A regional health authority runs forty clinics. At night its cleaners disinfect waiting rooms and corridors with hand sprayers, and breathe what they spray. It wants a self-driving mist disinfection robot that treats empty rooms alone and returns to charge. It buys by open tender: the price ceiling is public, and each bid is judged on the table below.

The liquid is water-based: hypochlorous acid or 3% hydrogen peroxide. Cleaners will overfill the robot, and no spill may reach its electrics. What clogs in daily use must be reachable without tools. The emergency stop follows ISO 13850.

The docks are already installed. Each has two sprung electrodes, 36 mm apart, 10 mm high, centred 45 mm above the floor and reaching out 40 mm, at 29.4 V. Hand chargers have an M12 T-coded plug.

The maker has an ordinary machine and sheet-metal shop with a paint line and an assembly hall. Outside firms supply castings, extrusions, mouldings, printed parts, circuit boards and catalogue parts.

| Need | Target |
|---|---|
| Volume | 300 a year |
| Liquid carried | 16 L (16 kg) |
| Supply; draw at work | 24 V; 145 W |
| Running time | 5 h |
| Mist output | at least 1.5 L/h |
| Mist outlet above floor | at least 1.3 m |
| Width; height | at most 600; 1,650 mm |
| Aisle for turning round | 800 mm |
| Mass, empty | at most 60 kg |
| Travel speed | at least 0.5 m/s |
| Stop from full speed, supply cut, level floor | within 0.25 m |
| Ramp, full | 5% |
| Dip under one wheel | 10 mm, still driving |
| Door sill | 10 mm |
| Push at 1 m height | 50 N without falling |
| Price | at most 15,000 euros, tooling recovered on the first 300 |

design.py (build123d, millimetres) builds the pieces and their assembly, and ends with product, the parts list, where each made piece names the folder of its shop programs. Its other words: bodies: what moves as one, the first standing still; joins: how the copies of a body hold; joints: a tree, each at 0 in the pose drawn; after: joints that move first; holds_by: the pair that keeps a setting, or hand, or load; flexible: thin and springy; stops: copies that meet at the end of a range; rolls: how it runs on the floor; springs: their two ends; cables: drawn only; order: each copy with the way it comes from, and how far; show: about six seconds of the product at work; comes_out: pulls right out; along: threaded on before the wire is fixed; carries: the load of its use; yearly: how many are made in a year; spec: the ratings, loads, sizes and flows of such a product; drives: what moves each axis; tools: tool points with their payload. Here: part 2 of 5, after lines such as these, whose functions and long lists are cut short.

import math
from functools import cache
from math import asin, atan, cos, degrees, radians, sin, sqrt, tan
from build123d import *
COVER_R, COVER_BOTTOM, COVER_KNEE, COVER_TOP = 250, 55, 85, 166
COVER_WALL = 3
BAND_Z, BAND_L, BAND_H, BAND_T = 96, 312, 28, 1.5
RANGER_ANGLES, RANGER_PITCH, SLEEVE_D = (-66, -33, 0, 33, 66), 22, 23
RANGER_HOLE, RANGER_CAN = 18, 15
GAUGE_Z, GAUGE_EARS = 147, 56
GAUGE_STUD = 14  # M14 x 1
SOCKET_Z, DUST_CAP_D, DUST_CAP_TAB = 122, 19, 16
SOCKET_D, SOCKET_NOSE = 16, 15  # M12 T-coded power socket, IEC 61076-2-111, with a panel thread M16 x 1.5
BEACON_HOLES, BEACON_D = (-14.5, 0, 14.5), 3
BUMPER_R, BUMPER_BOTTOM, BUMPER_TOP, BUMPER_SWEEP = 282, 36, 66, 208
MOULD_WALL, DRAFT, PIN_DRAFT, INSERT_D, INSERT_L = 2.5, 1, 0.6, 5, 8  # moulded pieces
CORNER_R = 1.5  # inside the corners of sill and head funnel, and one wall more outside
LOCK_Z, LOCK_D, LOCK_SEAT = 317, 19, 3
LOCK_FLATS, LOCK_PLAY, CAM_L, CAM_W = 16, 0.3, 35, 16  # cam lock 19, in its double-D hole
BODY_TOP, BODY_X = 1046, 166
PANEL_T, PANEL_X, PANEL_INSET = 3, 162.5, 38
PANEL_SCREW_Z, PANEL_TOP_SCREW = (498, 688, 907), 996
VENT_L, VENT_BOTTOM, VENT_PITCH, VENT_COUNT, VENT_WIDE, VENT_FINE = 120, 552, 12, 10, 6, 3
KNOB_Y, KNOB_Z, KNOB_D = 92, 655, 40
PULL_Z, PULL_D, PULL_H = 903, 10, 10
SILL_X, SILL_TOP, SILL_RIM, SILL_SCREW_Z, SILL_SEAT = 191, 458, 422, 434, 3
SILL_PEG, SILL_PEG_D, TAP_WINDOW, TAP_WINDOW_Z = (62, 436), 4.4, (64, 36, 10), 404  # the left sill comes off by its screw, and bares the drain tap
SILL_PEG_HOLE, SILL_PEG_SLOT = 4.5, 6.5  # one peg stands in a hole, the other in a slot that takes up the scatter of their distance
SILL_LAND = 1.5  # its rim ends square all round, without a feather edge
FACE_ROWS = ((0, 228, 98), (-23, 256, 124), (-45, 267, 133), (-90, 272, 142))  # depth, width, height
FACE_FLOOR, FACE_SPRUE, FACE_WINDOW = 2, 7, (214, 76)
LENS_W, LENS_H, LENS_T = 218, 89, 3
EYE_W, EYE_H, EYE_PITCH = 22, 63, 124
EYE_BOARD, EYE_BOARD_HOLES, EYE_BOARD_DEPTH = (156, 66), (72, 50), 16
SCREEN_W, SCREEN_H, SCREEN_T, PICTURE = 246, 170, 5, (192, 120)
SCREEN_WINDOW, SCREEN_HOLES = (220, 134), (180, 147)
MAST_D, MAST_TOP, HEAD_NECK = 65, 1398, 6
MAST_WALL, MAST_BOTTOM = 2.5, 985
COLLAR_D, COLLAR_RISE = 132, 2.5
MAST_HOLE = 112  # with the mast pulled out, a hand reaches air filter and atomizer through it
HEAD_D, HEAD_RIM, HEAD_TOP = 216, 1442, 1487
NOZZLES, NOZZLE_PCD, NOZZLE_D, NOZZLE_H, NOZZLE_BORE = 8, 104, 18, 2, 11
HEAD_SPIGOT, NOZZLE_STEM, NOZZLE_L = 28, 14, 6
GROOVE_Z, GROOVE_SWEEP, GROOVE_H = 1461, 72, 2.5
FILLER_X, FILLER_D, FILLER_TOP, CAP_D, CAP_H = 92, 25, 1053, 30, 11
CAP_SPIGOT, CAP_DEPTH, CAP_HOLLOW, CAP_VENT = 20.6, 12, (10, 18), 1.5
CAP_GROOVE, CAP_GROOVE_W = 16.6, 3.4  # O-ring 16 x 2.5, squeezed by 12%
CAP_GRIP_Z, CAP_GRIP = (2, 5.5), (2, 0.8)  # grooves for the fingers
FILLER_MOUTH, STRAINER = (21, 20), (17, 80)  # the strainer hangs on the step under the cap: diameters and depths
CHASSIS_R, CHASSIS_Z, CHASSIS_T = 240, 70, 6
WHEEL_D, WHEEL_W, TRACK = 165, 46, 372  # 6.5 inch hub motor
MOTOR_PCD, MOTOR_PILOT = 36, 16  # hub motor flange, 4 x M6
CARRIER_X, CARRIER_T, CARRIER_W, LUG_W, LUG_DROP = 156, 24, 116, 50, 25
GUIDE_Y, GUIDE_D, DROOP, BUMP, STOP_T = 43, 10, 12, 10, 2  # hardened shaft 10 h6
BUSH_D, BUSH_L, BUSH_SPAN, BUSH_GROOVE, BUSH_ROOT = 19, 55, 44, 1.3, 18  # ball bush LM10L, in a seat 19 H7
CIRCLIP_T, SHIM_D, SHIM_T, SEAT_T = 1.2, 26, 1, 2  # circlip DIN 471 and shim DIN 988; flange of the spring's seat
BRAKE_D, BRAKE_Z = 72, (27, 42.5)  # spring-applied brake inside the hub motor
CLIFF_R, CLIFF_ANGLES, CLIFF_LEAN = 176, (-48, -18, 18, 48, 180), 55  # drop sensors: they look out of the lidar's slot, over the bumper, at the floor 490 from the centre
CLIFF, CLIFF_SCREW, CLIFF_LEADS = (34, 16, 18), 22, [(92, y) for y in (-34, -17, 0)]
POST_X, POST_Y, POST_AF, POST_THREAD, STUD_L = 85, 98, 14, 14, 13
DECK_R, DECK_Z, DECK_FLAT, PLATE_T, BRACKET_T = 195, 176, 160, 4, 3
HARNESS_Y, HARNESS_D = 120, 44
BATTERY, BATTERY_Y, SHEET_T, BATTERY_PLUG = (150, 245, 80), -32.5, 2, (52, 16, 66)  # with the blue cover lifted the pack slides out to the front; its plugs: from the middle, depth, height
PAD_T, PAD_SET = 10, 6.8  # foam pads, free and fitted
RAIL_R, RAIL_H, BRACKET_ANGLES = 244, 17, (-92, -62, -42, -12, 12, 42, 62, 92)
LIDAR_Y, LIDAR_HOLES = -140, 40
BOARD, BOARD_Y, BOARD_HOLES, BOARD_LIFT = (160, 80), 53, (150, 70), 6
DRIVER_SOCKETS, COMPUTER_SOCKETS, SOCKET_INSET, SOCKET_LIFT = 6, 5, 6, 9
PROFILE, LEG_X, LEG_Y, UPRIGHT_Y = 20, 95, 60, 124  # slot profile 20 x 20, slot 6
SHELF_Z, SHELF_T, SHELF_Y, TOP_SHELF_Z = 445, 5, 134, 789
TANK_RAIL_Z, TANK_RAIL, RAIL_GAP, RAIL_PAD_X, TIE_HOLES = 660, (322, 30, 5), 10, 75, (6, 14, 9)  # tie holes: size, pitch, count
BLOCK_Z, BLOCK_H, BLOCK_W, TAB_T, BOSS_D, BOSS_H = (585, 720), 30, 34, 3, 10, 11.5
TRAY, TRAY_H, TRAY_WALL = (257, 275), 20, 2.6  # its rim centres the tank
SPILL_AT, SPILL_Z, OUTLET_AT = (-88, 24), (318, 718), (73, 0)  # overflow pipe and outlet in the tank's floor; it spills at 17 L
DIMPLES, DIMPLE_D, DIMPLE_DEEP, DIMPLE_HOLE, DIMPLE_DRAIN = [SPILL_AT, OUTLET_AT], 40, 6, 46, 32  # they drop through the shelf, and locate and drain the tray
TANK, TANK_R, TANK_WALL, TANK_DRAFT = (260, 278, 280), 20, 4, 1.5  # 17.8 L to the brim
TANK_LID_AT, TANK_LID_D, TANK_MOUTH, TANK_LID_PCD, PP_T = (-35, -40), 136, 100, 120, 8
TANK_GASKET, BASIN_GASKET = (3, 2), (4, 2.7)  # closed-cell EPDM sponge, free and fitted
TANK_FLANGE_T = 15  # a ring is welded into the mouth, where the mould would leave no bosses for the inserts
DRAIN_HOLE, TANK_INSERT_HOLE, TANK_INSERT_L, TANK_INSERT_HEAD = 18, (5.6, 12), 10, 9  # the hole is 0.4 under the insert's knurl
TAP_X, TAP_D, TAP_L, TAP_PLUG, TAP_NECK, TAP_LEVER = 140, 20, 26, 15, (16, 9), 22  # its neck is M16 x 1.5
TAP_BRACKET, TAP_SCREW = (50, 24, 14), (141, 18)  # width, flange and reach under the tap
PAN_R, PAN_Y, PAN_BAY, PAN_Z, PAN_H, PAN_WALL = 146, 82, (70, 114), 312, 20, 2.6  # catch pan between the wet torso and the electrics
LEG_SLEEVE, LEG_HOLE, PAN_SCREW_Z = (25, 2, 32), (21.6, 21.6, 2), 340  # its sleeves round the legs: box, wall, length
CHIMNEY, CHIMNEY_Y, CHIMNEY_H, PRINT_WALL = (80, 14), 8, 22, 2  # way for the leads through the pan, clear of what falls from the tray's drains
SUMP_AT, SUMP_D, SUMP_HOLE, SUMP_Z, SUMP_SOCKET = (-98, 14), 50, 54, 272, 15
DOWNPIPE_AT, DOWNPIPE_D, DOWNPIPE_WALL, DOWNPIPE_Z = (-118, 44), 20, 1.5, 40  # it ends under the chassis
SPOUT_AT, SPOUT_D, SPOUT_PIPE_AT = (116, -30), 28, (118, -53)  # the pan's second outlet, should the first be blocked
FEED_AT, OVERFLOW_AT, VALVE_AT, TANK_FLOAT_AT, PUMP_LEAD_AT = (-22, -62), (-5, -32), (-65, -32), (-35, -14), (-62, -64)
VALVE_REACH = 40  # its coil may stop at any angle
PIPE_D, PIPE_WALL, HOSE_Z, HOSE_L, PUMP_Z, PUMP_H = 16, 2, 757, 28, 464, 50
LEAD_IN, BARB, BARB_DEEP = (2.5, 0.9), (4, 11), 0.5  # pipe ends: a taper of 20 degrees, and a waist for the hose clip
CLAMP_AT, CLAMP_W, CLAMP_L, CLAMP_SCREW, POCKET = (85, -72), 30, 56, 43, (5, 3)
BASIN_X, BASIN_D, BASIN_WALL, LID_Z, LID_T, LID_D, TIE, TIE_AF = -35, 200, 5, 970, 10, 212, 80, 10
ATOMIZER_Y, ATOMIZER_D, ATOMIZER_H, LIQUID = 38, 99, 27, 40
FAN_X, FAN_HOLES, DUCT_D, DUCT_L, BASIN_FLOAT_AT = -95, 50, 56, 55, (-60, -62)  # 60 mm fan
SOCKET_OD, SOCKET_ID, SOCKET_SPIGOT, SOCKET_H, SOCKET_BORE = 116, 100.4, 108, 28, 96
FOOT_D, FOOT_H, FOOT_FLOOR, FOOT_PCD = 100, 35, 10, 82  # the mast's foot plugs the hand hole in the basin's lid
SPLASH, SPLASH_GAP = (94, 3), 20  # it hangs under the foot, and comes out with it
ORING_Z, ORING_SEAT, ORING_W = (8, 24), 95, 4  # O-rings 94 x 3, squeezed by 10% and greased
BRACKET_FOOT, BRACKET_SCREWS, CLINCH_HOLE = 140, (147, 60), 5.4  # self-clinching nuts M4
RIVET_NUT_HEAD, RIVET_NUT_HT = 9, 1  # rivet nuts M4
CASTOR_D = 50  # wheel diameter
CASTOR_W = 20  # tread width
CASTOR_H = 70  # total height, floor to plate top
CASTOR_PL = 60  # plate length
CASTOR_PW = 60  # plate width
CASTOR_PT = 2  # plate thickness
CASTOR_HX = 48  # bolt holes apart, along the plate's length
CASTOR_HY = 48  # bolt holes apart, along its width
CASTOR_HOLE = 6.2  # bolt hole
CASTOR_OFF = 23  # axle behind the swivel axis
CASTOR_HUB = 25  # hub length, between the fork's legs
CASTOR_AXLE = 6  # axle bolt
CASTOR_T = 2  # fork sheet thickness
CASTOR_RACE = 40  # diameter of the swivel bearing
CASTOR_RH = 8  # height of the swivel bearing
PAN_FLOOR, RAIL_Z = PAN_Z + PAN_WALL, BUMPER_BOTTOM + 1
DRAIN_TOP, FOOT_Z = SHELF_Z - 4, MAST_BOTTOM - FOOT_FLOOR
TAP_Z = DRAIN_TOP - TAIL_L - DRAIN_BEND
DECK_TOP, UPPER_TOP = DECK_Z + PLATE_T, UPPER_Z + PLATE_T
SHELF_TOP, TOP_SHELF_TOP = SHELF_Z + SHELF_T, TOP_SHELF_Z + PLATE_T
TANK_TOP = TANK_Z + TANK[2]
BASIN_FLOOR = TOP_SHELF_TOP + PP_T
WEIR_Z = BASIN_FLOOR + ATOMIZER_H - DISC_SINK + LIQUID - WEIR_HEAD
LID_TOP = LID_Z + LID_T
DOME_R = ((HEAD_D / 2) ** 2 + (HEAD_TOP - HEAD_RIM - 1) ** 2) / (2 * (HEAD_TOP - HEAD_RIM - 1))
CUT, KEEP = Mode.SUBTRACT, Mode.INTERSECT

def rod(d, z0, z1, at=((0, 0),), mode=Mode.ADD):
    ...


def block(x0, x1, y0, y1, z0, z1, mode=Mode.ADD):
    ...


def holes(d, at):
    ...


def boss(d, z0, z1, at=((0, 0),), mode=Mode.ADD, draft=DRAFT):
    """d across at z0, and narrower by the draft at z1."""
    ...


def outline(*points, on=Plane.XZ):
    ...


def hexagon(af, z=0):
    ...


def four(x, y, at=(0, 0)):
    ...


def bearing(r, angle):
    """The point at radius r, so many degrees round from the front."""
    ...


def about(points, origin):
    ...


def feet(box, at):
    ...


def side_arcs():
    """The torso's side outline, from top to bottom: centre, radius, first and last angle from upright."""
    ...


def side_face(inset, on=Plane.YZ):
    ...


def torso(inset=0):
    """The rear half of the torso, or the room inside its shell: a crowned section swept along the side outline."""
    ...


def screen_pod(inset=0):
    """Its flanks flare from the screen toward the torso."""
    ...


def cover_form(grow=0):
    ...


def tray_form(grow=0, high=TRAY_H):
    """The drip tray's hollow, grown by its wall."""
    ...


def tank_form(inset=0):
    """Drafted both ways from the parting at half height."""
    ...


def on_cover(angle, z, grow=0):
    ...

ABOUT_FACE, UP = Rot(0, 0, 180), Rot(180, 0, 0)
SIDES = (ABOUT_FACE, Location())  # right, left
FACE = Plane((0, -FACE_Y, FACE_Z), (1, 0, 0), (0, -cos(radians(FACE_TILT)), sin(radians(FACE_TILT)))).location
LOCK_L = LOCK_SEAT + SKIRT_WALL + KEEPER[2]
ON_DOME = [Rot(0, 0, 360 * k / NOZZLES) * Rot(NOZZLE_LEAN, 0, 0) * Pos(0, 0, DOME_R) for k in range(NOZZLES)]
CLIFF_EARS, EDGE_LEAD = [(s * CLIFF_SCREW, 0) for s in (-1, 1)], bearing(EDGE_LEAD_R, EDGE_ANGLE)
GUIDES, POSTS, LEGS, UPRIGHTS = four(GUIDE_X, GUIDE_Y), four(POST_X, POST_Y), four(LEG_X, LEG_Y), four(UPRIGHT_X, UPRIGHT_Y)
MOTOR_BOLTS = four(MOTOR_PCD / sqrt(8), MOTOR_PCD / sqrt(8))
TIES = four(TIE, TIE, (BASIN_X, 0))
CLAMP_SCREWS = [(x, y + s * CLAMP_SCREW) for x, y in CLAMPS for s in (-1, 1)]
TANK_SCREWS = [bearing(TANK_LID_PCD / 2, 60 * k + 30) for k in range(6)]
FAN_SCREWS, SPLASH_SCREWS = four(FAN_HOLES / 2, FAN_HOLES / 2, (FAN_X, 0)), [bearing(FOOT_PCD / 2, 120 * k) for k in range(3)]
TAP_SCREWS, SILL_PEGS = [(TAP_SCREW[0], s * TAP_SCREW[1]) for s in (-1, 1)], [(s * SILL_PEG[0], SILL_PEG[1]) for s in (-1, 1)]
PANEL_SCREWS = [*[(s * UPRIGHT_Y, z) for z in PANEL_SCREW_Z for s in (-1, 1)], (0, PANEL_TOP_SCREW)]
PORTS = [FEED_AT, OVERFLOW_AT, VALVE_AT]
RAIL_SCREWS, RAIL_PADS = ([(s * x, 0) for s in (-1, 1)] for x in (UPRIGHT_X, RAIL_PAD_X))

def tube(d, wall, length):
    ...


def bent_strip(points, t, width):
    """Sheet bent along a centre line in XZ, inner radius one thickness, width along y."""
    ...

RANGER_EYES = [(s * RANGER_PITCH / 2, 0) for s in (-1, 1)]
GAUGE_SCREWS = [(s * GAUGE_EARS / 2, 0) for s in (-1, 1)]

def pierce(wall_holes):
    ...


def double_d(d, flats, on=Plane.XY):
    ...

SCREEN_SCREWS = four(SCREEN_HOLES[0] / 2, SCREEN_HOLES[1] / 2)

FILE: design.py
def side_panel(knob):
    with BuildPart() as panel:
        with BuildSketch():
            add(side_face(PANEL_INSET, Plane.XY))
            mirror(about=Plane.YZ)
            for k in range(VENT_COUNT):
                with Locations((0, VENT_BOTTOM + k * VENT_PITCH)):
                    SlotOverall(VENT_L, VENT_FINE if 0 < k < VENT_COUNT - 1 else VENT_WIDE, mode=CUT)
            holes(4.5, PANEL_SCREWS)
            holes(SILL_PEG_HOLE, SILL_PEGS[:1])
            with Locations(SILL_PEGS[1]):
                SlotOverall(SILL_PEG_SLOT, SILL_PEG_HOLE, mode=CUT)
            holes(6, [(0, SILL_SCREW_Z)])  # rivet nut M4
            if knob:
                with Locations((0, TAP_WINDOW_Z)):
                    RectangleRounded(*TAP_WINDOW, mode=CUT)
                holes(9.7, [(KNOB_Y, KNOB_Z)])
                holes(4.5, [(0, PULL_Z)])
        extrude(amount=PANEL_T, dir=(0, 0, 1))
    return panel.part


@cache
def make_left_panel():
    return side_panel(True)


@cache
def make_right_panel():
    return side_panel(False)


def sill_form(inset):
    """A dome under a sloping top. Both run on below the panel's face, and are trimmed square at the rim."""
    (_, centre), r, _, _ = side_arcs()[-1]
    low, bulge = centre - r + PANEL_INSET, SILL_X - PANEL_X - PANEL_T
    ridge, drop, past = bulge - 1, 1.2 * inset, 10
    toe, crown = (low - past, SILL_LAND - 0.8 * past - 1.3 * inset), (SILL_RIM, bulge - 1.1 * inset)
    brow, eave = Vector(SILL_RIM + 2, ridge - drop), Vector(SILL_TOP, SILL_LAND - drop)
    foot = 2 * eave - brow
    with BuildPart() as form:
        with BuildSketch(Plane.YZ):
            with BuildLine():
                ThreePointArc(toe, (low + 19, 14 - drop), crown)
                Polyline(crown, (centre, crown[1]), (centre, toe[1]), toe)
            make_face()
        revolve(axis=Axis((0, centre, 0), (0, 0, 1)))
        extrude(outline((0, foot.Y), foot, brow, (0, brow.Y), on=Plane.YZ), r, both=True, mode=KEEP)
        fillet([e for e in form.edges() if e.center().Z > 0], CORNER_R + MOULD_WALL - inset)
        rod(2 * (centre - low), 0, bulge, [(0, centre)], KEEP)
        block(-r, r, 0, SILL_TOP, -past, 2 * bulge, KEEP)
    return form.part


@cache
def make_sill():
    """In the panel's coordinates, z = 0 on its outer face; the screw sits in a well, and two pegs keep it level."""
    well, high = [(0, SILL_SCREW_Z)], SILL_X - PANEL_X
    with BuildPart() as hollow:
        add(sill_form(MOULD_WALL))
        boss(14, high, 0, well, CUT)
        boss(SILL_PEG_D + 2 * high * tan(radians(PIN_DRAFT)), high, 0, SILL_PEGS, CUT, PIN_DRAFT)
    with BuildPart() as sill:
        add(sill_form(0))
        add(hollow.part, mode=CUT)
        boss(SILL_PEG_D, 0, -PANEL_T, SILL_PEGS, draft=PIN_DRAFT)
        rod(RIVET_NUT_HEAD + 0.6, 0, RIVET_NUT_HT, well, CUT)
        rod(4.5, 0, high, well, CUT)
        boss(9.4, high, SILL_SEAT, well, CUT)
    return sill.part


EYES = [(s * EYE_PITCH / 2, 0) for s in (-1, 1)]
EYE_BOSSES = four(EYE_BOARD_HOLES[0] / 2, EYE_BOARD_HOLES[1] / 2)


def face_form(wall=0):
    with BuildPart() as form:
        for depth, w, h in FACE_ROWS:
            first = bool(wall and not depth)
            with BuildSketch(Plane.XY.offset(depth - wall * first - bool(wall and depth == FACE_ROWS[-1][0]))):
                SlotOverall(w - 2 * wall + 3 * first, h - 2 * wall + 3 * first)
        loft()
    return form.part


def face_seat():
    return FACE.inverse() * ABOUT_FACE * torso(-0.1)


@cache
def make_face_surround():
    floor = LENS_T + FACE_FLOOR
    with BuildPart() as face:
        add(face_form())
        add(face_form(MOULD_WALL), mode=CUT)
        add(face_seat(), mode=CUT)
        with BuildSketch(Plane.XY.offset(-floor)):
            SlotOverall(LENS_W + 2, LENS_H + 2)
        extrude(amount=floor - 2, taper=-20)
        with BuildSketch():
            SlotOverall(LENS_W + 0.6, LENS_H + 0.6)
        extrude(amount=-LENS_T, mode=CUT)
        boss(6, 1 - floor, -EYE_BOARD_DEPTH, EYE_BOSSES)
        boss(2.35, -EYE_BOARD_DEPTH, -floor - 1, EYE_BOSSES, CUT, PIN_DRAFT)
        rod(FACE_SPRUE, -floor, 0, mode=CUT)
        with Locations(*EYES):
            Box(EYE_W - 4, EYE_H - 4, 20, mode=CUT)
    return face.part


@cache
def make_face_lens():
    with BuildPart() as lens:
        with BuildSketch():
            SlotOverall(LENS_W, LENS_H)
            with Locations(*EYES):
                RectangleRounded(EYE_W + 0.4, EYE_H + 0.4, 2.2, mode=CUT)
        extrude(amount=LENS_T)
    return lens.part


@cache
def make_eye():
    with BuildPart() as eye:
        with BuildSketch():
            RectangleRounded(EYE_W, EYE_H, 2)
        extrude(amount=LENS_T)
    return eye.part


def bare_board(size, pitch):
    with BuildPart() as board:
        with BuildSketch():
            Rectangle(*size)
            holes(3.2, four(pitch[0] / 2, pitch[1] / 2))
        extrude(amount=1.6)
    return board.part


@cache
def make_eye_board():
    return bare_board(EYE_BOARD, EYE_BOARD_HOLES)


@cache
def make_control_board():
    return bare_board(BOARD, BOARD_HOLES)


# ---------------------------------------------------------------- frame of the torso
SLOT = [(-3, 10), (-3, 8.2), (-5.6, 8.2), (-5.6, 6.9), (-2.6, 3.9), (2.6, 3.9), (5.6, 6.9), (5.6, 8.2), (3, 8.2), (3, 10), (9.2, 10), (10, 9.2)]
PROFILE_OUTLINE = [p for x, y in ((1, 0), (0, -1), (-1, 0), (0, 1)) for p in [(u * x - v * y, u * y + v * x) for u, v in SLOT]]
PROFILE_CORE, THREAD_DEPTH = 4.2, 16


def frame_bar(length):
    with BuildPart() as bar:
        extrude(outline(*PROFILE_OUTLINE, on=Plane.XY), length, dir=(0, 0, 1))
        rod(PROFILE_CORE, 0, length, mode=CUT)
        rod(5, 0, THREAD_DEPTH, mode=CUT)
        rod(5, length - THREAD_DEPTH, length, mode=CUT)
    return bar.part


@cache
def make_leg():
    return frame_bar(SHELF_Z - UPPER_TOP)


@cache
def make_upright():
    """Its +x face looks outward."""
    with BuildPart() as bar:
        add(frame_bar(TOP_SHELF_Z - SHELF_TOP))
        for z in BLOCK_Z:
            with Locations(Location((PROFILE / 2, 0, z - SHELF_TOP), (0, 90, 0))):
                CounterBoreHole(2.5, 4, PROFILE / 2 - SLOT[4][1])
    return bar.part


@cache
def make_tank_shelf():
    with BuildPart() as shelf:
        with BuildSketch():
            RectangleRounded(2 * PANEL_X - 1, 2 * SHELF_Y, 5)
            holes(5.5, UPRIGHTS + LEGS)
            holes(4, TAP_SCREWS)
            holes(DIMPLE_HOLE, DIMPLES)
        extrude(amount=SHELF_T)
        with Locations(*[(x, y, SHELF_T) for x, y in LEGS]):
            CounterSinkHole(2.75, 5.7, counter_sink_angle=90)
    return shelf.part


@cache
def make_tap_bracket():
    """Upside down: its flange lies on z = 0, and x runs outward from the tap's seat."""
    t, (width, flange, reach), drop = BRACKET_T, TAP_BRACKET, SHELF_Z - TAP_Z
    with BuildPart() as bracket:
        add(bent_strip([(flange, t / 2), (-t / 2, t / 2), (-t / 2, drop + reach)], t, width))
        rod(4.5, 0, t, about(TAP_SCREWS, (TAP_X - TAP_L / 2, 0)), CUT)
        with Locations(Location((0, 0, drop), (0, 90, 0))):
            Cylinder(TAP_NECK[0] / 2 + 0.2, 4 * t, mode=CUT)
    return bracket.part


@cache
def make_basin_shelf():
    with BuildPart() as shelf:
        with BuildSketch():
            RectangleRounded(2 * PANEL_X - 1, 2 * SHELF_Y, 5)
            holes(5.5, UPRIGHTS + TIES)
            holes(4, CLAMP_SCREWS + four(*BRACKET_SCREWS))
            holes(FILLER_D + 3, [(FILLER_X, 0)])
            holes(36, [(BASIN_X, ATOMIZER_Y)])
            with Locations((BASIN_X - 12, -44)):
                RectangleRounded(124, 64, 12, mode=CUT)
            holes(2 * VALVE_REACH + 8, [VALVE_AT])
        extrude(amount=PLATE_T)
    return shelf.part


@cache
def make_panel_bracket():
    """In the panel's coordinates, but z runs inward; its foot stands on the basin shelf."""
    t, foot, (_, upper), top = BRACKET_T, BRACKET_SCREWS[1] + 20, PANEL_SCREWS[4], PANEL_TOP_SCREW
    with BuildPart() as bracket:
        add(Rot(0, 0, 90) * bent_strip([(TOP_SHELF_TOP + t / 2, PANEL_X - BRACKET_FOOT), (TOP_SHELF_TOP + t / 2, t / 2), (TOP_SHELF_TOP + 25, t / 2)], t, 2 * foot))
        with BuildSketch() as web:
            half = [(foot, TOP_SHELF_TOP + 25), (UPRIGHT_Y + 10, upper - 15), (UPRIGHT_Y + 10, upper + 10), (14, top + 9)]
            Polygon(*half, *[(-x, y) for x, y in half[::-1]], align=None)
            fillet([v for v in web.vertices() if v.Y > upper - 20], 8)
            with Locations((0, upper - 12)):
                RectangleRounded(2 * foot - 30, 110, 25, mode=CUT)
            holes(CLINCH_HOLE, PANEL_SCREWS[4:])
        extrude(amount=t)
        with Locations(*[Location((s * BRACKET_SCREWS[1], TOP_SHELF_TOP, PANEL_X - BRACKET_SCREWS[0]), (90, 0, 0)) for s in (-1, 1)]):
            Cylinder(2.25, 3 * t, mode=CUT)
    return bracket.part


CLAMP_H = TOP_SHELF_Z - TANK_TOP - PAD_SET


@cache
def make_tank_clamp():
    t, x, z = BRACKET_T, CLAMP_L / 2, CLAMP_H - BRACKET_T / 2
    with BuildPart() as clamp:
        add(bent_strip([(-CLAMP_SCREW - 8, z), (-x, z), (-x, t / 2), (x, t / 2), (x, z), (CLAMP_SCREW + 8, z)], t, CLAMP_W))
        rod(4.5, z - t, z + t, [(s * CLAMP_SCREW, 0) for s in (-1, 1)], CUT)
    return clamp.part


@cache
def make_tank_rail():
    """One before and one behind the tank take its weight in braking; the leads are tied to the rear one."""
    d, pitch, count = TIE_HOLES
    with BuildPart() as rail:
        with BuildSketch():
            RectangleRounded(*TANK_RAIL[:2], 5)
            holes(4.5, RAIL_SCREWS)
            with GridLocations(pitch, 0, count, 1):
                Circle(d / 2, mode=CUT)
        extrude(amount=TANK_RAIL[2])
    return rail.part


# ---------------------------------------------------------------- tank, basin, mast and head
@cache
def make_drip_tray():
    with BuildPart() as tray:
        add(tray_form(TRAY_WALL))
        add(tray_form(0, TRAY_H + 1), mode=CUT)
        rod(DIMPLE_DRAIN, -DIMPLE_DEEP - 1, TRAY_WALL, DIMPLES, CUT)
    return tray.part


SLEEVES = four(LEG_X, LEG_Y + PROFILE / 2 + LEG_SLEEVE[1] - LEG_SLEEVE[0] / 2)  # each lies against its leg, under the screw


def pan_form(grow=0, high=PAN_H):
    """The catch pan's hollow, grown by its wall."""
    with BuildPart() as form:
        with BuildSketch(Plane.XY.offset(PAN_WALL - grow)) as floor:
            Rectangle(3 * PAN_R, 2 * PAN_Y)
            Rectangle(2 * PAN_BAY[0], PAN_BAY[1], align=(Align.CENTER, Align.MIN))
            Circle(PAN_R, mode=KEEP)
            fillet(floor.vertices(), 12)
            offset(amount=0.9 * grow) if grow else None
        extrude(amount=high - PAN_WALL + grow, taper=-6)
        fillet(form.edges().group_by(Axis.Z)[0], 4 + grow)
    return form.part


@cache
def make_catch_pan():
    """It roofs the electrics under the shells' notch, and sends what drips or overflows into the downpipes."""
    with BuildPart() as pan:
        add(pan_form(PAN_WALL))
        add(pan_form(0, PAN_H + 1), mode=CUT)
        with BuildSketch():
            with Locations(*SLEEVES):
                RectangleRounded(*LEG_HOLE)
            with Locations((0, CHIMNEY_Y)):
                SlotOverall(*CHIMNEY)
            with Locations(SUMP_AT):
                Circle(SUMP_HOLE / 2)
            with Locations(SPOUT_AT):
                Circle(SPOUT_D / 2 + PRINT_WALL)
        extrude(amount=PAN_WALL, mode=CUT)
    return pan.part


@cache
def make_pan_sleeve():
    size, wall, length = LEG_SLEEVE
    with BuildPart() as sleeve:
        with BuildSketch():
            Rectangle(size, size)
            Rectangle(size - 2 * wall, size - 2 * wall, mode=CUT)
        extrude(amount=length)
        with Locations(Location((0, size / 2, PAN_SCREW_Z - PAN_FLOOR), (90, 0, 0))):
            Cylinder(2.25, 3 * wall, mode=CUT)
    return sleeve.part


@cache
def make_pan_chimney():
    with BuildPart() as chimney:
        with BuildSketch():
            SlotOverall(*(size + 2 * PRINT_WALL for size in CHIMNEY))
            SlotOverall(*CHIMNEY, mode=CUT)
        extrude(amount=CHIMNEY_H)
    return chimney.part


@cache
def pan_drain(mouth_at, mouth_d, pipe_at):
    """A slanting funnel with a flange and a spigot for the pan, and a socket for a downpipe."""
    w, socket = PRINT_WALL, DOWNPIPE_D + 0.3
    with BuildPart() as sump:
        rod(mouth_d + 6 * w, PAN_Z - w, PAN_Z, [mouth_at])
        for throat, mouth, mode in ((socket + 2 * w, mouth_d + 2 * w, Mode.ADD), (DOWNPIPE_D - 2 * DOWNPIPE_WALL, mouth_d, CUT)):
            for at, z, d in ((pipe_at, SUMP_Z, throat), (mouth_at, PAN_Z, mouth)):
                with BuildSketch(Plane.XY.offset(z)), Locations(at):
                    Circle(d / 2)
            loft(mode=mode)
        add(Pos(*mouth_at, PAN_Z) * tube(mouth_d + 2 * w - 0.2, w - 0.1, PAN_WALL - 0.2))
        add(Pos(*pipe_at, SUMP_Z - SUMP_SOCKET) * tube(socket + 2 * w, w, SUMP_SOCKET))
    return sump.part


def make_pan_sump():
    return pan_drain(SUMP_AT, SUMP_D, DOWNPIPE_AT)  # under the overflow


def make_pan_spout():
    return pan_drain(SPOUT_AT, SPOUT_D, SPOUT_PIPE_AT)


@cache
def make_tank():
    """About its middle."""
    top = TANK[2] / 2
    with BuildPart() as tank:
        add(tank_form())
        add(tank_form(TANK_WALL), mode=CUT)
        rod(TANK_LID_D + 0.2, top - 9, top, [TANK_LID_AT], CUT)
        rod(FILLER_D + 0.2, top - 9, top, [(FILLER_X, 0)], CUT)
        rod(FILLER_D + 0.2, -top, 9 - top, [SPILL_AT], CUT)
        rod(DRAIN_HOLE, -top, 9 - top, [OUTLET_AT], CUT)
    return tank.part


@cache
def make_tank_flange():
    """It lies flush with the tank's top; its holes are blind."""
    d, depth = TANK_INSERT_HOLE
    with BuildPart() as flange:
        add(tube(TANK_LID_D, (TANK_LID_D - TANK_MOUTH) / 2, TANK_FLANGE_T))
        rod(d, TANK_FLANGE_T - depth, TANK_FLANGE_T, TANK_SCREWS, CUT)
    return flange.part


@cache
def make_tank_lid():
    with BuildPart() as lid:
        with BuildSketch():
            Circle(TANK_LID_D / 2)
            holes(4.5, TANK_SCREWS)
            holes(PIPE_D + 0.2, about(PORTS, TANK_LID_AT))
            holes(8.2, about([TANK_FLOAT_AT], TANK_LID_AT))
            holes(12, about([PUMP_LEAD_AT], TANK_LID_AT))  # cable gland M12 x 1.5
        extrude(amount=PP_T)
    return lid.part


@cache
def make_tank_gasket():
    with BuildPart() as gasket:
        with BuildSketch():
            Circle(TANK_LID_D / 2)
            Circle(TANK_MOUTH / 2, mode=CUT)
            holes(TANK_INSERT_HEAD + 0.4, TANK_SCREWS)
        extrude(amount=TANK_GASKET[0])
    return gasket.part


RISER_Z, RETURN_Z, FILLER_Z = PUMP_Z + PUMP_H + 17, PUMP_Z, TANK_TOP - 14  # the return pipes dip in, so that no fog leaves by the overflow

PIPES = {"riser": (PIPE_D, PIPE_WALL, HOSE_Z - 2 - RISER_Z), "return": (PIPE_D, PIPE_WALL, HOSE_Z - 2 - RETURN_Z),
         "stand": (PIPE_D, PIPE_WALL, WEIR_Z - HOSE_Z - 2), "neck": (FILLER_D, 2, HOSE_Z - 2 - FILLER_Z), "filler": (FILLER_D, 3, FILLER_TOP - HOSE_Z - 2),
         "basin": (BASIN_D, BASIN_WALL, LID_Z + 1 - BASIN_GASKET[1] - BASIN_FLOOR), "duct": (DUCT_D, 2, DUCT_L), "mast": (MAST_D, MAST_WALL, MAST_TOP - HEAD_NECK - MAST_BOTTOM),
         "overflow": (FILLER_D, 2, SPILL_Z[1] - SPILL_Z[0]), "down": (DOWNPIPE_D, DOWNPIPE_WALL, SUMP_Z - DOWNPIPE_Z)}


@cache
def spigot(name, foot=False, head=False, barb=True):
    """A pipe whose foot or head is tapered, and waisted for a hose clip."""
    d, _, length = PIPES[name]
    r, (reach, slim) = d / 2, LEAD_IN
    with BuildPart() as turned_off:
        revolve(outline((r - slim, 0), (r + slim, 0), (r + slim, 2 * reach)), Axis.Z)
        if barb:
            add(Pos(0, 0, BARB[0]) * tube(d + 2, 1 + BARB_DEEP, BARB[1] - BARB[0]))
    with BuildPart() as pipe:
        add(tube(*PIPES[name]))
        for end in [Location()] * foot + [Pos(0, 0, length) * UP] * head:
            add(end * turned_off.part, mode=CUT)
    return pipe.part


def make_overflow_pipe():
    return tube(*PIPES["overflow"])


def make_downpipe():
    return tube(*PIPES["down"])


def make_riser():
    return spigot("riser", foot=True, head=True)


def make_return_pipe():
    return spigot("return", head=True)


def make_standpipe():
    return spigot("stand", foot=True)


def make_filler_neck():
    return spigot("neck", head=True)


@cache
def make_filler_pipe():
    length, (reach, slim), r = PIPES["filler"][2], LEAD_IN, FILLER_MOUTH[0] / 2
    step = length - FILLER_MOUTH[1]
    with BuildPart() as pipe:
        add(spigot("filler", foot=True))
        revolve(outline((0, step), (r, step), (r, length - reach), (r + slim, length), (0, length)), Axis.Z, mode=CUT)  # with a lead-in for the cap's O-ring
    return pipe.part


def make_basin_wall():
    return tube(*PIPES["basin"])


def make_air_duct():
    return tube(*PIPES["duct"])


def make_mast():
    return spigot("mast", foot=True, barb=False)


def make_basin_gasket():
    return tube(BASIN_D, BASIN_WALL, BASIN_GASKET[0])


@cache
def make_filler_cap():
    """A vented plug, which its O-ring holds in the pipe; z = 0 on the pipe's end."""
    r, (hollow, deep) = CAP_SPIGOT / 2, CAP_HOLLOW
    with BuildPart() as cap:
        revolve(outline((0, -CAP_DEPTH), (r - 1, -CAP_DEPTH), (r, 1 - CAP_DEPTH), (r, 0), (CAP_D / 2, 0), (CAP_D / 2, CAP_H - 1.5), (CAP_D / 2 - 1.5, CAP_H), (0, CAP_H)), Axis.Z)
        add(Pos(0, 0, -(CAP_DEPTH + CAP_GROOVE_W) / 2) * tube(CAP_D, (CAP_D - CAP_GROOVE) / 2, CAP_GROOVE_W), mode=CUT)
        add([Pos(0, 0, z) * tube(CAP_D + 2, 1 + CAP_GRIP[1], CAP_GRIP[0]) for z in CAP_GRIP_Z], mode=CUT)
        rod(hollow, -CAP_DEPTH, deep - CAP_DEPTH, mode=CUT)
        rod(CAP_VENT, 0, CAP_H, mode=CUT)
    return cap.part


@cache
def make_basin_floor():
    with BuildPart() as floor:
        with BuildSketch():
            Circle(BASIN_D / 2 + 3)
            holes(PIPE_D + 0.2, about([FEED_AT, OVERFLOW_AT, (BASIN_X, ATOMIZER_Y)], (BASIN_X, 0)))
            holes(12, about([VALVE_AT], (BASIN_X, 0)))
        extrude(amount=PP_T)
        rod(POCKET[0], 0, POCKET[1], about(CLAMP_SCREWS[2:3], (BASIN_X, 0)), CUT)  # the tip of a clamp screw clocks the basin
    return floor.part


LID_HOLES = [(SOCKET_SPIGOT + 0.2, (0, 0)), (DUCT_D + 0.2, (FAN_X, 0))]


@cache
def make_basin_lid():
    with BuildPart() as lid:
        with BuildSketch() as flat:
            Circle(LID_D / 2)
            for a in (45, 135):
                SlotCenterToCenter(TIE * sqrt(8), 22, rotation=a)
            fillet([v for v in flat.vertices() if abs(v.center().length - LID_D / 2) < 0.01 and abs(v.Y) > 20], 6)
            for d, at in [*LID_HOLES, (8.2, BASIN_FLOAT_AT)]:
                holes(d, about([at], (BASIN_X, 0)))
            holes(5.5, about(TIES, (BASIN_X, 0)))
            holes(4, about(FAN_SCREWS, (BASIN_X, 0)))
        extrude(amount=LID_T)
        add(tube(BASIN_D + 2, BASIN_WALL + 2, 1), mode=CUT)  # seat of the gasket
    return lid.part


@cache
def make_splash_plate():
    with BuildPart() as plate:
        with BuildSketch():
            Circle(SPLASH[0] / 2)
            holes(4.5, SPLASH_SCREWS)
        extrude(amount=SPLASH[1])
    return plate.part


@cache
def make_mast_socket():
    r, seat = SOCKET_ID / 2, FOOT_Z - LID_TOP
    with BuildPart() as socket:
        revolve(outline((SOCKET_BORE / 2, -LID_T), (SOCKET_SPIGOT / 2 - 0.5, -LID_T), (SOCKET_SPIGOT / 2, 0.5 - LID_T), (SOCKET_SPIGOT / 2, 0), (SOCKET_OD / 2, 0),
                        (SOCKET_OD / 2, SOCKET_H), (r + LEAD_IN[1], SOCKET_H), (r, SOCKET_H - LEAD_IN[0]), (r, seat), (SOCKET_BORE / 2, seat)), Axis.Z)
    return socket.part


@cache
def make_mast_foot():
    r, bore, seat = FOOT_D / 2, MAST_D / 2 - MAST_WALL, MAST_D / 2 + 0.05
    with BuildPart() as foot:
        revolve(outline((bore, 0), (r - 1, 0), (r, 1), (r, FOOT_H), (seat + 1, FOOT_H), (seat, FOOT_H - 1), (seat, FOOT_FLOOR), (bore, FOOT_FLOOR)), Axis.Z)
        add([Pos(0, 0, z - ORING_W / 2) * tube(FOOT_D + 2, (FOOT_D + 2 - ORING_SEAT) / 2, ORING_W) for z in ORING_Z], mode=CUT)
        rod(4, 0, POST_THREAD, SPLASH_SCREWS, CUT)
    return foot.part


def collar_seat():
    """Both shells and the screen's pod, a joint's width larger."""
    with BuildPart() as seat:
        add([turn * Pos(0, -0.1, 0) * torso(-0.3) for turn in SIDES])
        add(screen_pod().moved(Pos(0, 0, 0.3)))
    return seat.part


@cache
def make_mast_collar():
    """It covers the opening in the shells, and its spigot steadies the mast there."""
    top, low = BODY_TOP + COLLAR_RISE, BODY_TOP - 12
    with BuildPart() as collar:
        boss(COLLAR_D + 0.4, low, top)
        fillet(collar.edges().group_by(Axis.Z)[-1], 1.5)
        boss(COLLAR_D - 4, low, top - 2, mode=CUT)
        add(collar_seat(), mode=CUT)
        add([Pos(0, 0, low) * tube(d, MOULD_WALL, top - 1 - low) for d in (MAST_HOLE - 1, MAST_D + 2 * MOULD_WALL)])
        boss(MAST_D + 0.45, low, top, mode=CUT, draft=PIN_DRAFT)
    return collar.part


@cache
def make_head_funnel():
    """Its spigot is bonded into the mast; a lip inside its rim centres the cap."""
    r, rim, h, bore, slim = MAST_D / 2, HEAD_D / 2, HEAD_RIM - MAST_TOP, MAST_D / 2 - MAST_WALL - 0.05, HEAD_SPIGOT * tan(radians(PIN_DRAFT))
    slope = (h - 1) / (rim - r)
    inner = r + (h - 2) / slope - MOULD_WALL / sin(atan(slope))
    neck, throat = (r + 0.2, 0), (bore - 2, 0.3)
    with BuildPart() as funnel:
        with BuildSketch(Plane.XZ) as section:
            Polygon((bore - 2 - slim, -HEAD_SPIGOT), (bore - 0.8, -HEAD_SPIGOT), (bore - slim, 2 - HEAD_SPIGOT), (bore, -HEAD_NECK), (r, -HEAD_NECK), neck, (rim, h - 1), (rim, h),
                    (rim - 3.6, h), (rim - 5.6, h + 2), (inner + 0.6, h + 2), (inner, h - 2), throat, align=None)
            for corner, radius in ((neck, CORNER_R), (throat, CORNER_R + MOULD_WALL)):
                fillet(section.vertices().sort_by_distance(corner)[0], radius)
        revolve(axis=Axis.Z)
    return funnel.part


def cap_moulding():
    """About the centre of its dome. A stepped groove runs across its front and back."""
    rim, z, inside = HEAD_D / 2, DOME_R - (HEAD_TOP - HEAD_RIM), DOME_R - MOULD_WALL
    floor = z + GROOVE_Z - HEAD_RIM - GROOVE_H / 2
    back = sqrt(DOME_R ** 2 - (floor + GROOVE_H) ** 2)
    sector = lambda sweep: [Rot(0, 0, a - sweep / 2) for a in (90, 270)]
    with BuildPart() as bead:  # keeps the wall even behind the groove
        revolve(outline((back - 2, floor - 2), (back + 12, floor - 2), (back + 12, floor + 6), (back - 3, floor + 6)), Axis.Z, GROOVE_SWEEP + 3)
        Sphere(DOME_R - 1, mode=KEEP)
    with BuildPart() as groove:
        revolve(outline((back, floor), (back + 8, floor), (back + 8, floor + 4), (back - 0.2, floor + 4)), Axis.Z, GROOVE_SWEEP)
    with BuildPart() as cap:
        with BuildSketch(Plane.XZ):
            with BuildLine():
                RadiusArc((0, DOME_R), (rim, z + 1), DOME_R)
                Polyline((rim, z + 1), (rim, z), (sqrt(inside ** 2 - z ** 2), z))
                RadiusArc((sqrt(inside ** 2 - z ** 2), z), (0, inside), -inside)
                Line((0, inside), (0, DOME_R))
            make_face()
        revolve(axis=Axis.Z)
        add([turn * bead.part for turn in sector(GROOVE_SWEEP + 3)])
        add([turn * groove.part for turn in sector(GROOVE_SWEEP)], mode=CUT)
    return cap.part


NOZZLE_HOLES = [(place, NOZZLE_STEM + 0.2) for place in ON_DOME]


@cache
def make_head_cap():
    with BuildPart() as cap:
        add(cap_moulding())
        pierce(NOZZLE_HOLES)
    return cap.part


@cache
def make_nozzle():
    r, stem, bore = NOZZLE_D / 2, NOZZLE_STEM / 2, NOZZLE_BORE / 2
    with BuildPart() as nozzle:
        revolve(outline((bore, -NOZZLE_L), (stem - 0.4, -NOZZLE_L), (stem, 0.4 - NOZZLE_L), (stem, 0), (r, 0), (r, NOZZLE_H), (bore, NOZZLE_H)), Axis.Z)
    return nozzle.part


# ---------------------------------------------------------------- bought: standard parts
@cache
def screw(standard, d, length):
    """Origin under the head (a countersunk one: on top of it), shank toward -z."""
    with BuildPart() as bolt:
        rod(d, -length, 0)
        if standard == "ISO4762":
            rod({4: 7, 5: 8.5, 6: 10}[d], 0, d)
            top = d
        elif standard == "ISO10642":
            revolve(outline((0, 0), (1.12 * d, 0), (d / 2, -0.62 * d), (0, -0.62 * d)), Axis.Z)
            top = 0
        else:
            r, top = (0.95 * d, 0.55 * d) if standard == "ISO7380" else (0.94 * d, 0.8 * d)
            rod(2 * r, 0, top)
            fillet(bolt.edges().group_by(Axis.Z)[-1], 0.42 * d)
        extrude(hexagon(0.6 * d, top), -0.35 * d, mode=CUT)
    return bolt.part


@cache
def nut(d, af, h):
    with BuildPart() as piece:
        extrude(hexagon(af), h)
        rod(d, 0, h, mode=CUT)
    return piece.part


@cache
def make_insert():
    with BuildPart() as piece:
        rod(INSERT_D, -INSERT_L, 0)
        rod(4, -INSERT_L, 0, mode=CUT)
    return piece.part


@cache
def make_slot_nut():
    with BuildPart() as piece:
        extrude(outline((-5.3, 0), (5.3, 0), (5.3, -1.2), (2.7, -3.9), (-2.7, -3.9), (-5.3, -1.2)), 6, both=True)
        rod(4, -4, 0, mode=CUT)
    return piece.part


@cache
def make_guide_bush():
    with BuildPart() as bush:
        rod(BUSH_D, 0, BUSH_L)
        chamfer(bush.edges().filter_by(GeomType.CIRCLE), 0.4)
        for z in ((BUSH_L - BUSH_SPAN) / 2, (BUSH_L + BUSH_SPAN) / 2 - BUSH_GROOVE):
            add(Pos(0, 0, z) * tube(BUSH_ROOT + 4, 2, BUSH_GROOVE), mode=CUT)
        rod(GUIDE_D + 0.04, 0, BUSH_L, mode=CUT)
    return bush.part


@cache
def make_circlip():
    r, width, lug, gap = BUSH_ROOT / 2, 2.5, 3.9, 3.4
    with BuildPart() as ring:
        with BuildSketch():
            with Locations((0, 0.2 * width)):
                Circle(r + 0.8 * width)
            Rectangle(gap + 2 * lug, 2 * r, align=(Align.CENTER, Align.MAX))
            Circle(r + lug, mode=KEEP)
            Circle(r, mode=CUT)
            Rectangle(gap, 2 * r, align=(Align.CENTER, Align.MAX), mode=CUT)
            holes(2, [bearing(r + lug / 2, a) for a in (-19, 19)])
        extrude(amount=CIRCLIP_T)
    return ring.part


@cache
def screw_clip(d):
    """A worm-drive clip; its screw looks to the front."""
    with BuildPart() as clip:
        add(tube(d, 0.7, 5))
        block(d / 2 - 0.3, d / 2 + 6.5, -5, 5, -1, 6)
        with BuildSketch(Plane.XZ.offset(5)), Locations((d / 2 + 3.3, 2.5)):
            RegularPolygon(2.5, 6, major_radius=False)
        extrude(amount=4)
    return clip.part


@cache
def make_lead_bush():
    with BuildPart() as bush:
        rod(9.3, -CHASSIS_T, 0)
        rod(13, 0, 1.5)
        rod(5, -CHASSIS_T, 1.5, mode=CUT)
    return bush.part


@cache
def make_ring_terminal():
    with BuildPart() as lug:
        rod(8, 0, 0.8)
        block(-1.8, 1.8, -8, 0, 0, 0.8)
        block(-1.8, 1.8, -13, -7, 0, 3.6)
        rod(4.3, 0, 0.8, mode=CUT)
    return lug.part


@cache
def make_harness_grommet():
    with BuildPart() as grommet:
        rod(HARNESS_D + 0.3, -PLATE_T, 0)
        rod(HARNESS_D + 5, 0, 1.5)
        rod(HARNESS_D + 2, -PLATE_T - 1.5, -PLATE_T)
        rod(HARNESS_D - 8, -PLATE_T - 1.5, 1.5, mode=CUT)
    return grommet.part


@cache
def make_clinch_nut():
    with BuildPart() as piece:
        rod(7.9, 0, 2)
        rod(CLINCH_HOLE, -0.9, 0)
        rod(4, -0.9, 2, mode=CUT)
    return piece.part


@cache
def make_tank_insert():
    """Closed below; its head is the stop that sets the gasket's squeeze."""
    with BuildPart() as piece:
        rod(TANK_INSERT_HEAD, 0, TANK_GASKET[1])
        rod(TANK_INSERT_HOLE[0] + 0.08, -TANK_INSERT_L, 0)  # the root of its knurl; the crests, 6 across, melt into the flange
        rod(4, -8, TANK_GASKET[1], mode=CUT)
    return piece.part


@cache
def make_rivet_nut():
    # drawn as it is before its neck is folded behind the panel
    with BuildPart() as piece:
        rod(RIVET_NUT_HEAD, 0, RIVET_NUT_HT)
        rod(6, -10, 0)
        rod(4, -10, 0, mode=CUT)
        rod(4.7, -5.5, RIVET_NUT_HT, mode=CUT)
    return piece.part


@cache
def make_gland():
    with BuildPart() as gland:
        rod(12, -8, 5.5)
        extrude(hexagon(15), 3.5)
        rod(16.7, 5.5, 22)
        fillet(gland.edges().group_by(Axis.Z)[-1], 2.3)
        rod(4, -8, 22, mode=CUT)
    return gland.part


@cache
def o_ring(bore, cord):
    with BuildPart() as ring:
        Torus((bore + cord) / 2, cord / 2)
    return ring.part


# ---------------------------------------------------------------- bought: running gear and electrics
TYRE_Z = (TRACK - WHEEL_W) / 2 - CARRIER_X


@cache
def make_motor_stator():
    with BuildPart() as stator:
        rod(MOTOR_PILOT, -4, TYRE_Z + WHEEL_W - 4)
        rod(50, 0, 14)
        rod(104, 19, 41)
        with PolarLocations(46, 27):  # slots of the winding
            with Locations((0, 0, 30)):
                Box(14, 3, 22, mode=CUT)
        rod(6, 0, 13, MOTOR_BOLTS, CUT)
        add(Pos(0, 0, BRAKE_Z[0]) * tube(BRAKE_D, (BRAKE_D - MOTOR_PILOT) / 2, BRAKE_Z[1]), mode=CUT)
    return stator.part


@cache
def make_motor_brake():
    """Without current its springs press the armature against the wheel's cover."""
    with BuildPart() as brake:
        rod(BRAKE_D, *BRAKE_Z)
        rod(MOTOR_PILOT, *BRAKE_Z, mode=CUT)
        add(Pos(0, 0, BRAKE_Z[1] - 4) * tube(BRAKE_D, 8, 0.4), mode=CUT)  # air gap between magnet and armature
    return brake.part


@cache
def make_cliff_sensor():
    """It hangs on z = 0, and looks down and toward -y."""
    w, d, h = CLIFF
    with BuildPart() as sensor:
        extrude(outline((d / 2, 0), (-d / 2, 0), (-d / 2, -6), ((h - 6) / tan(radians(CLIFF_LEAN)) - d / 2, -h), (d / 2, -h), on=Plane.YZ), w / 2, both=True)
        with BuildSketch():
            SlotCenterToCenter(2 * CLIFF_SCREW, 8)
            holes(3.4, CLIFF_EARS)
        extrude(amount=-2)
        with Locations(Pos(0, -d / 2, -6) * Rot(180 - CLIFF_LEAN, 0, 0)):
            rod(10, -1, 0, [(s * w / 4, -(h - 6) / sin(radians(CLIFF_LEAN)) / 2) for s in (-1, 1)], CUT)  # lenses of laser and receiver
    return sensor.part


@cache
def make_motor_wheel():
    a, b, r = TYRE_Z, TYRE_Z + WHEEL_W, WHEEL_D / 2
    with BuildPart() as wheel:
        revolve(outline((8.05, 14.3), (27, 14.3), (32, a + 2), (62, a + 2), (62, a), (r, a), (r, b), (62, b), (62, b - 2), (0, b - 1), (0, b - 3.7),
                        (8.05, b - 3.7), (8.05, 43), (52.6, 43), (52.6, 17.5), (8.05, 17.5)), Axis.Z)
        fillet([e for e in wheel.edges().filter_by(GeomType.CIRCLE) if e.radius > r - 1], 16)
    return wheel.part


@cache
def make_battery():
    with BuildPart() as pack:
        Box(*BATTERY, align=(Align.CENTER, Align.CENTER, Align.MIN))
        fillet(pack.edges().filter_by(Axis.Z), 6)
        (x, depth, z), back = BATTERY_PLUG, BATTERY[1] / 2
        for middle, width in ((x, 30), (-x, 20)):  # load plug and charge plug
            block(middle - width / 2, middle + width / 2, back, back + depth, z - 8, z + 8)
    return pack.part


def socket_x(box, count, k):
    return (k - (count - 1) / 2) * (box[0] - 12) / count


@cache
def boxed(box, fins=0, sockets=0, knob=0, upward=False):
    """A bought unit in its case, on a foot plate. Its sockets lie in the front, or upward along the rear edge."""
    length, width, height, pitch, _ = box
    with BuildPart() as unit:
        block(-length / 2, length / 2, -width / 2, width / 2, 0, height)
        fillet(unit.edges().filter_by(Axis.Z), 3)
        block(-pitch / 2 - 5, pitch / 2 + 5, -width / 2, width / 2, 0, 2)
        rod(4.5, 0, 2, feet(box, (0, 0)), CUT)
        if fins:
            with Locations((0, 0, height)), GridLocations((length - 16) / fins, 0, fins, 1):
                Box(3, width - 24, 10, mode=CUT)
        for x in (socket_x(box, sockets, k) for k in range(sockets)):
            with Locations(Location((x, width / 2 - SOCKET_INSET, height), (90, 0, 0)) if upward else (x, -width / 2, SOCKET_LIFT)):
                Box(13, 10, 6, mode=CUT)
        if knob:
            rod(knob, height, height + 5, [(0, 5)])
            block(-3, 3, 5 - knob / 2, 5 + knob / 2, height + 5, height + 14)
    return unit.part


@cache
def make_lidar_base():
    with BuildPart() as base:
        rod(76, -18, 0)
        rod(10, -26, -18)
        rod(3, -7, 0, four(LIDAR_HOLES / 2, LIDAR_HOLES / 2), CUT)
    return base.part


@cache
def make_lidar_head():
    with BuildPart() as head:
        rod(72, -41, -18.3)
        fillet(head.edges().group_by(Axis.Z)[0], 4)
        rod(10.1, -26.2, -18, mode=CUT)
        with Locations(*[Location((x, -36, -31), (90, 0, 0)) for x in (-12, 12)]):  # laser and receiver
            Cylinder(5, 14, mode=CUT)
    return head.part


@cache
def make_safety_edge():
    back, lip, step = RAIL_R + BRACKET_T, COVER_R + 0.4, COVER_BOTTOM - 0.6
    with BuildPart() as edge:
        with BuildSketch(Plane.XZ) as section:
            Polygon((back, BUMPER_BOTTOM), (BUMPER_R, BUMPER_BOTTOM), (BUMPER_R, BUMPER_TOP), (lip, BUMPER_TOP), (lip, step), (back, step), align=None)
            fillet(section.vertices().group_by(Axis.X)[-1], 4)
        revolve(axis=Axis.Z, revolution_arc=BUMPER_SWEEP)
    return edge.part


@cache
def make_ranger_sleeve():
    with BuildPart() as sleeve:
        rod(SLEEVE_D, 0, 2.5, RANGER_EYES)
        rod(RANGER_HOLE + 0.5, -7, 0, RANGER_EYES)
        rod(RANGER_HOLE + 2, -7, -5.5, RANGER_EYES)  # lip behind the wall
        rod(RANGER_CAN - 0.5, -7, 2.5, RANGER_EYES, CUT)
    return sleeve.part


@cache
def make_ranger():
    with BuildPart() as ranger:
        rod(RANGER_CAN, -11, 1.5, RANGER_EYES)
        rod(RANGER_CAN - 4, 0.5, 1.5, RANGER_EYES, CUT)
        rod(4, 0.5, 1.2, RANGER_EYES)
        block(-21, 21, -10, 10, -12.6, -11)
        block(-12, 12, 4, 10, -17, -12.6)
    return ranger.part


@cache
def make_dock_receiver():
    with BuildPart() as receiver:
        rod(BEACON_D - 0.1, -COVER_WALL - 1, BAND_T)
        rod(8, -COVER_WALL - 6, -COVER_WALL - 0.06)
    return receiver.part


@cache
def make_gauge():
    with BuildPart() as gauge:
        extrude(outline((-33, -3), (-24, -13), (24, -13), (33, -3), (33, 3), (24, 13), (-24, 13), (-33, 3), on=Plane.XY.offset(-3)), 6, dir=(0, 0, 1))
        add(on_cover(180, GAUGE_Z).inverse() * cover_form(0.03), mode=CUT)
        rod(GAUGE_STUD, -10, 1)
        block(-21, 21, -8, 8, 2, 3, CUT)
        rod(3.2, -4, 3, GAUGE_SCREWS, CUT)
    return gauge.part


@cache
def pane(width, height):
    with BuildPart() as glass:
        block(-width / 2, width / 2, -height / 2, height / 2, -1, 0)
    return glass.part


@cache
def make_charging_socket():
    with BuildPart() as socket:
        rod(DUST_CAP_D - 1, 0, 2)
        rod(SOCKET_NOSE, 0, 5)
        rod(SOCKET_D, -12, 0)
        rod(12, -4, 5, mode=CUT)
        rod(8.2, -4, 4)
        rod(1.5, -4, 4, four(2, 2), CUT)  # plus, minus, inhibit and a spare
    return socket.part


@cache
def make_dust_cap():
    with BuildPart() as cap:
        rod(DUST_CAP_D, 2, 7)
        fillet(cap.edges().group_by(Axis.Z)[-1], 1.5)
        with BuildSketch(Plane.XY.offset(2)):
            SlotCenterPoint((DUST_CAP_TAB / 2, 0), (DUST_CAP_TAB - 4, 0), 8)
        extrude(amount=2.5)
        rod(SOCKET_NOSE - 0.4, 2, 5, mode=CUT)
    return cap.part


@cache
def make_panel_pull():
    with BuildPart() as pull:
        rod(PULL_D, PULL_H / 2, PULL_H)
        fillet(pull.edges().filter_by(GeomType.CIRCLE), 1.5)
        rod(PULL_D - 2, 0, PULL_H - 2)
        rod(4, 0, 7, mode=CUT)
    return pull.part


@cache
def make_lock_barrel():
    with BuildPart() as barrel:
        rod(23, 0, 2.5)
        chamfer(barrel.edges().group_by(Axis.Z)[-1], 1)
        extrude(double_d(LOCK_D, LOCK_FLATS), 0.2 - LOCK_L)
        rod(13.1, -LOCK_L, 2.5, mode=CUT)
    return barrel.part


@cache
def make_lock_plug():
    """With its key in."""
    with BuildPart() as plug:
        rod(13, -LOCK_L, 2.5)
        block(-2.8, 2.8, -2.8, 2.8, -LOCK_L - 2, -LOCK_L)
        rod(4, -LOCK_L - 2, 0, mode=CUT)
        with BuildSketch(Plane.XZ):
            with Locations((0, 5)):
                Rectangle(10, 6)
            with Locations((0, 16)):
                Circle(10)
            holes(5, [(0, 21)])
        extrude(amount=1, both=True)
    return plug.part


@cache
def make_lock_cam():
    with BuildPart() as cam:
        with BuildSketch():
            SlotCenterPoint((0, (CAM_L - CAM_W / 2) / 2), (0, CAM_L - CAM_W / 2), CAM_W)
            Rectangle(5.7, 5.7, mode=CUT)
        extrude(amount=-2)
    return cam.part


@cache
def make_screen():
    with BuildPart() as screen:
        with BuildSketch():
            RectangleRounded(SCREEN_W, SCREEN_H, 3)
        extrude(amount=SCREEN_T)
        with BuildSketch():
            RectangleRounded(SCREEN_WINDOW[0] - 2, SCREEN_WINDOW[1] - 2, 6)
        extrude(amount=-16)
        block(-PICTURE[0] / 2 - 1, PICTURE[0] / 2 + 1, -PICTURE[1] / 2 - 1, PICTURE[1] / 2 + 1, SCREEN_T - 1, SCREEN_T, CUT)
        rod(3, 0, 4.5, SCREEN_SCREWS, CUT)
    return screen.part


@cache
def make_pot_body():
    with BuildPart() as pot:
        rod(24, -11, 0)
        rod(9.5, 0, 6.5)
        rod(6.1, -4, 6.5, mode=CUT)
    return pot.part


@cache
def make_pot_shaft():
    with BuildPart() as shaft:
        rod(6, -3.9, 15)
        block(-3, 3, 1.5, 3, 7, 15, CUT)
    return shaft.part


@cache
def make_mist_knob():
    with BuildPart() as knob:
        rod(KNOB_D, 4, 17)
        fillet(knob.edges().group_by(Axis.Z)[-1], 2)
        rod(20, 4, 7, mode=CUT)
        add(make_pot_shaft(), mode=CUT)
        block(-0.6, 0.6, 6, KNOB_D / 2, 16.4, 17, CUT)
    return knob.part


# ---------------------------------------------------------------- bought: swivel castor
@cache
def make_castor_plate():
    with BuildPart() as plate:
        with Locations((0, 0, -CASTOR_PT / 2)):
            Box(CASTOR_PL, CASTOR_PW, CASTOR_PT)
        fillet(plate.edges().filter_by(Axis.Z), 2.5 * CASTOR_PT)
        with GridLocations(CASTOR_HX, CASTOR_HY, 2, 2):
            Hole(CASTOR_HOLE / 2)
        with Locations((0, 0, -CASTOR_PT)):  # upper ball race
            Cone(0.36 * CASTOR_RACE, 0.46 * CASTOR_RACE, 0.45 * CASTOR_RH, rotation=(180, 0, 0), align=(Align.CENTER, Align.CENTER, Align.MIN))
        floor = CASTOR_PT + CASTOR_RH + CASTOR_T
        with Locations((0, 0, -floor / 2 - 0.2)):  # king pin, riveted under the fork
            Cylinder(CASTOR_AXLE / 2 + 1, floor + 0.4 - CASTOR_PT)
        with Locations((0, 0, -floor - 0.2)):
            Cone(0.8 * CASTOR_AXLE + 1, 0.6 * CASTOR_AXLE, 0.3 * CASTOR_AXLE, rotation=(180, 0, 0), align=(Align.CENTER, Align.CENTER, Align.MIN))
        Cylinder(0.8 * CASTOR_AXLE, CASTOR_PT, mode=Mode.SUBTRACT)  # the pin's head lies sunk in the plate
    return plate.part


@cache
def make_castor_fork():
    top, axle = -CASTOR_PT - CASTOR_RH, CASTOR_D / 2 - CASTOR_H
    with BuildPart() as fork:
        with BuildSketch(Plane.YZ):  # bent sheet: a crown and two legs
            with Locations((0, top - CASTOR_H)):
                RectangleRounded(CASTOR_HUB + 2 * CASTOR_T, 2 * CASTOR_H, 2.5 * CASTOR_T)
                RectangleRounded(CASTOR_HUB, 2 * CASTOR_H - 2 * CASTOR_T, 1.5 * CASTOR_T, mode=Mode.SUBTRACT)
        extrude(amount=2 * CASTOR_D, both=True)
        with BuildSketch(Plane.XZ):  # outline from the side
            with Locations((-CASTOR_OFF, axle)):
                Circle(1.3 * CASTOR_AXLE)
            with Locations((0, top - CASTOR_RH / 2)):
                Rectangle(CASTOR_RACE, CASTOR_RH)
            make_hull()
        extrude(amount=CASTOR_D, both=True, mode=Mode.INTERSECT)
        with Locations((0, 0, top)):  # lower ball race
            Cone(CASTOR_RACE / 2, 0.46 * CASTOR_RACE, 0.5 * CASTOR_RH, align=(Align.CENTER, Align.CENTER, Align.MIN))
        with Locations((0, 0, top)):
            Cylinder(CASTOR_AXLE / 2 + 1.1, 3 * CASTOR_RH, mode=Mode.SUBTRACT)
        with Locations(Location((-CASTOR_OFF, 0, axle), (90, 0, 0))):
            Cylinder(CASTOR_AXLE / 2, CASTOR_HUB + 2 * CASTOR_T + 1.6 * CASTOR_AXLE)
        for side in (-1, 1):  # bolt head and nut
            with BuildSketch(Plane((-CASTOR_OFF, side * (CASTOR_HUB / 2 + CASTOR_T), axle), (1, 0, 0), (0, side, 0))):
                RegularPolygon(0.8 * CASTOR_AXLE, 6, major_radius=False)
            extrude(amount=0.65 * CASTOR_AXLE)
    return fork.part


@cache
def make_castor_wheel():
    with BuildPart() as wheel:
        with Locations(Location((-CASTOR_OFF, 0, CASTOR_D / 2 - CASTOR_H), (90, 0, 0))):
            Cylinder(CASTOR_D / 2, CASTOR_W)
        fillet(wheel.edges().filter_by(GeomType.CIRCLE), 0.16 * CASTOR_W)
        for side in (-1, 1):
            with Locations(Location((-CASTOR_OFF, side * CASTOR_W / 2, CASTOR_D / 2 - CASTOR_H), (90, 0, 0))):
                Cylinder(0.38 * CASTOR_D, 0.06 * CASTOR_W, mode=Mode.SUBTRACT)  # the rim lies in from the tread
                Cylinder(0.33 * CASTOR_D, 0.6 * CASTOR_W, mode=Mode.SUBTRACT)
        with Locations(Location((-CASTOR_OFF, 0, CASTOR_D / 2 - CASTOR_H), (90, 0, 0))):
            Cylinder(0.9 * CASTOR_AXLE + 2, CASTOR_HUB - 0.4)
            Cylinder(CASTOR_AXLE / 2 + 0.1, 2 * CASTOR_HUB, mode=Mode.SUBTRACT)
    return wheel.part


# ---------------------------------------------------------------- bought: stop button
BUTTON_D = 16  # threaded body in the hole
BUTTON_COLLAR = 20  # collar diameter
BUTTON_COLLAR_H = 5  # collar height
BUTTON_HEAD = 30  # mushroom head diameter
BUTTON_HEAD_H = 14  # head height
BUTTON_RISE = 27  # head's top above the panel, without a key
BUTTON_TRAVEL = 4  # travel to the latch
BUTTON_KEY_D = 0  # lock barrel in the head, 0 for twist release
BUTTON_PANEL = 2  # panel thickness that it is drawn for
BUTTON_MAX_PANEL = 3.5  # thickest panel
BUTTON_NUT = 20  # fixing ring diameter
BUTTON_NUT_H = 4  # fixing ring height
BUTTON_DEEP = 28  # depth behind the panel's front, without solder tabs
BUTTON_BLOCK_W = 8.8  # width of one contact block
BUTTON_BLOCK_L = 17.8  # length of the contact blocks
BUTTON_BLOCKS = 2  # contact blocks side by side
BUTTON_SCREW = 0  # head of a terminal screw, turned from behind (0: solder tabs)
BUTTON_TERM_W = 2.8  # solder tab's width (0: screw terminals)
BUTTON_TERM_T = 0.5  # solder tab's thickness
BUTTON_TERM_L = 6  # solder tab's length


@cache
def make_button_body():
    with BuildPart() as body:
        Cylinder(BUTTON_COLLAR / 2, BUTTON_COLLAR_H, align=(Align.CENTER, Align.CENTER, Align.MIN))
        fillet(body.edges().group_by(Axis.Z)[-1], 1.2)
        Cylinder(BUTTON_D / 2, BUTTON_MAX_PANEL + BUTTON_NUT_H + 2, rotation=(180, 0, 0), align=(Align.CENTER, Align.CENTER, Align.MIN))
        with Locations((0, 0, BUTTON_COLLAR_H)):
            Cylinder(0.41 * BUTTON_D + 0.15, 2 * BUTTON_TRAVEL + 2, mode=Mode.SUBTRACT)  # the head's stem slides here
    return body.part
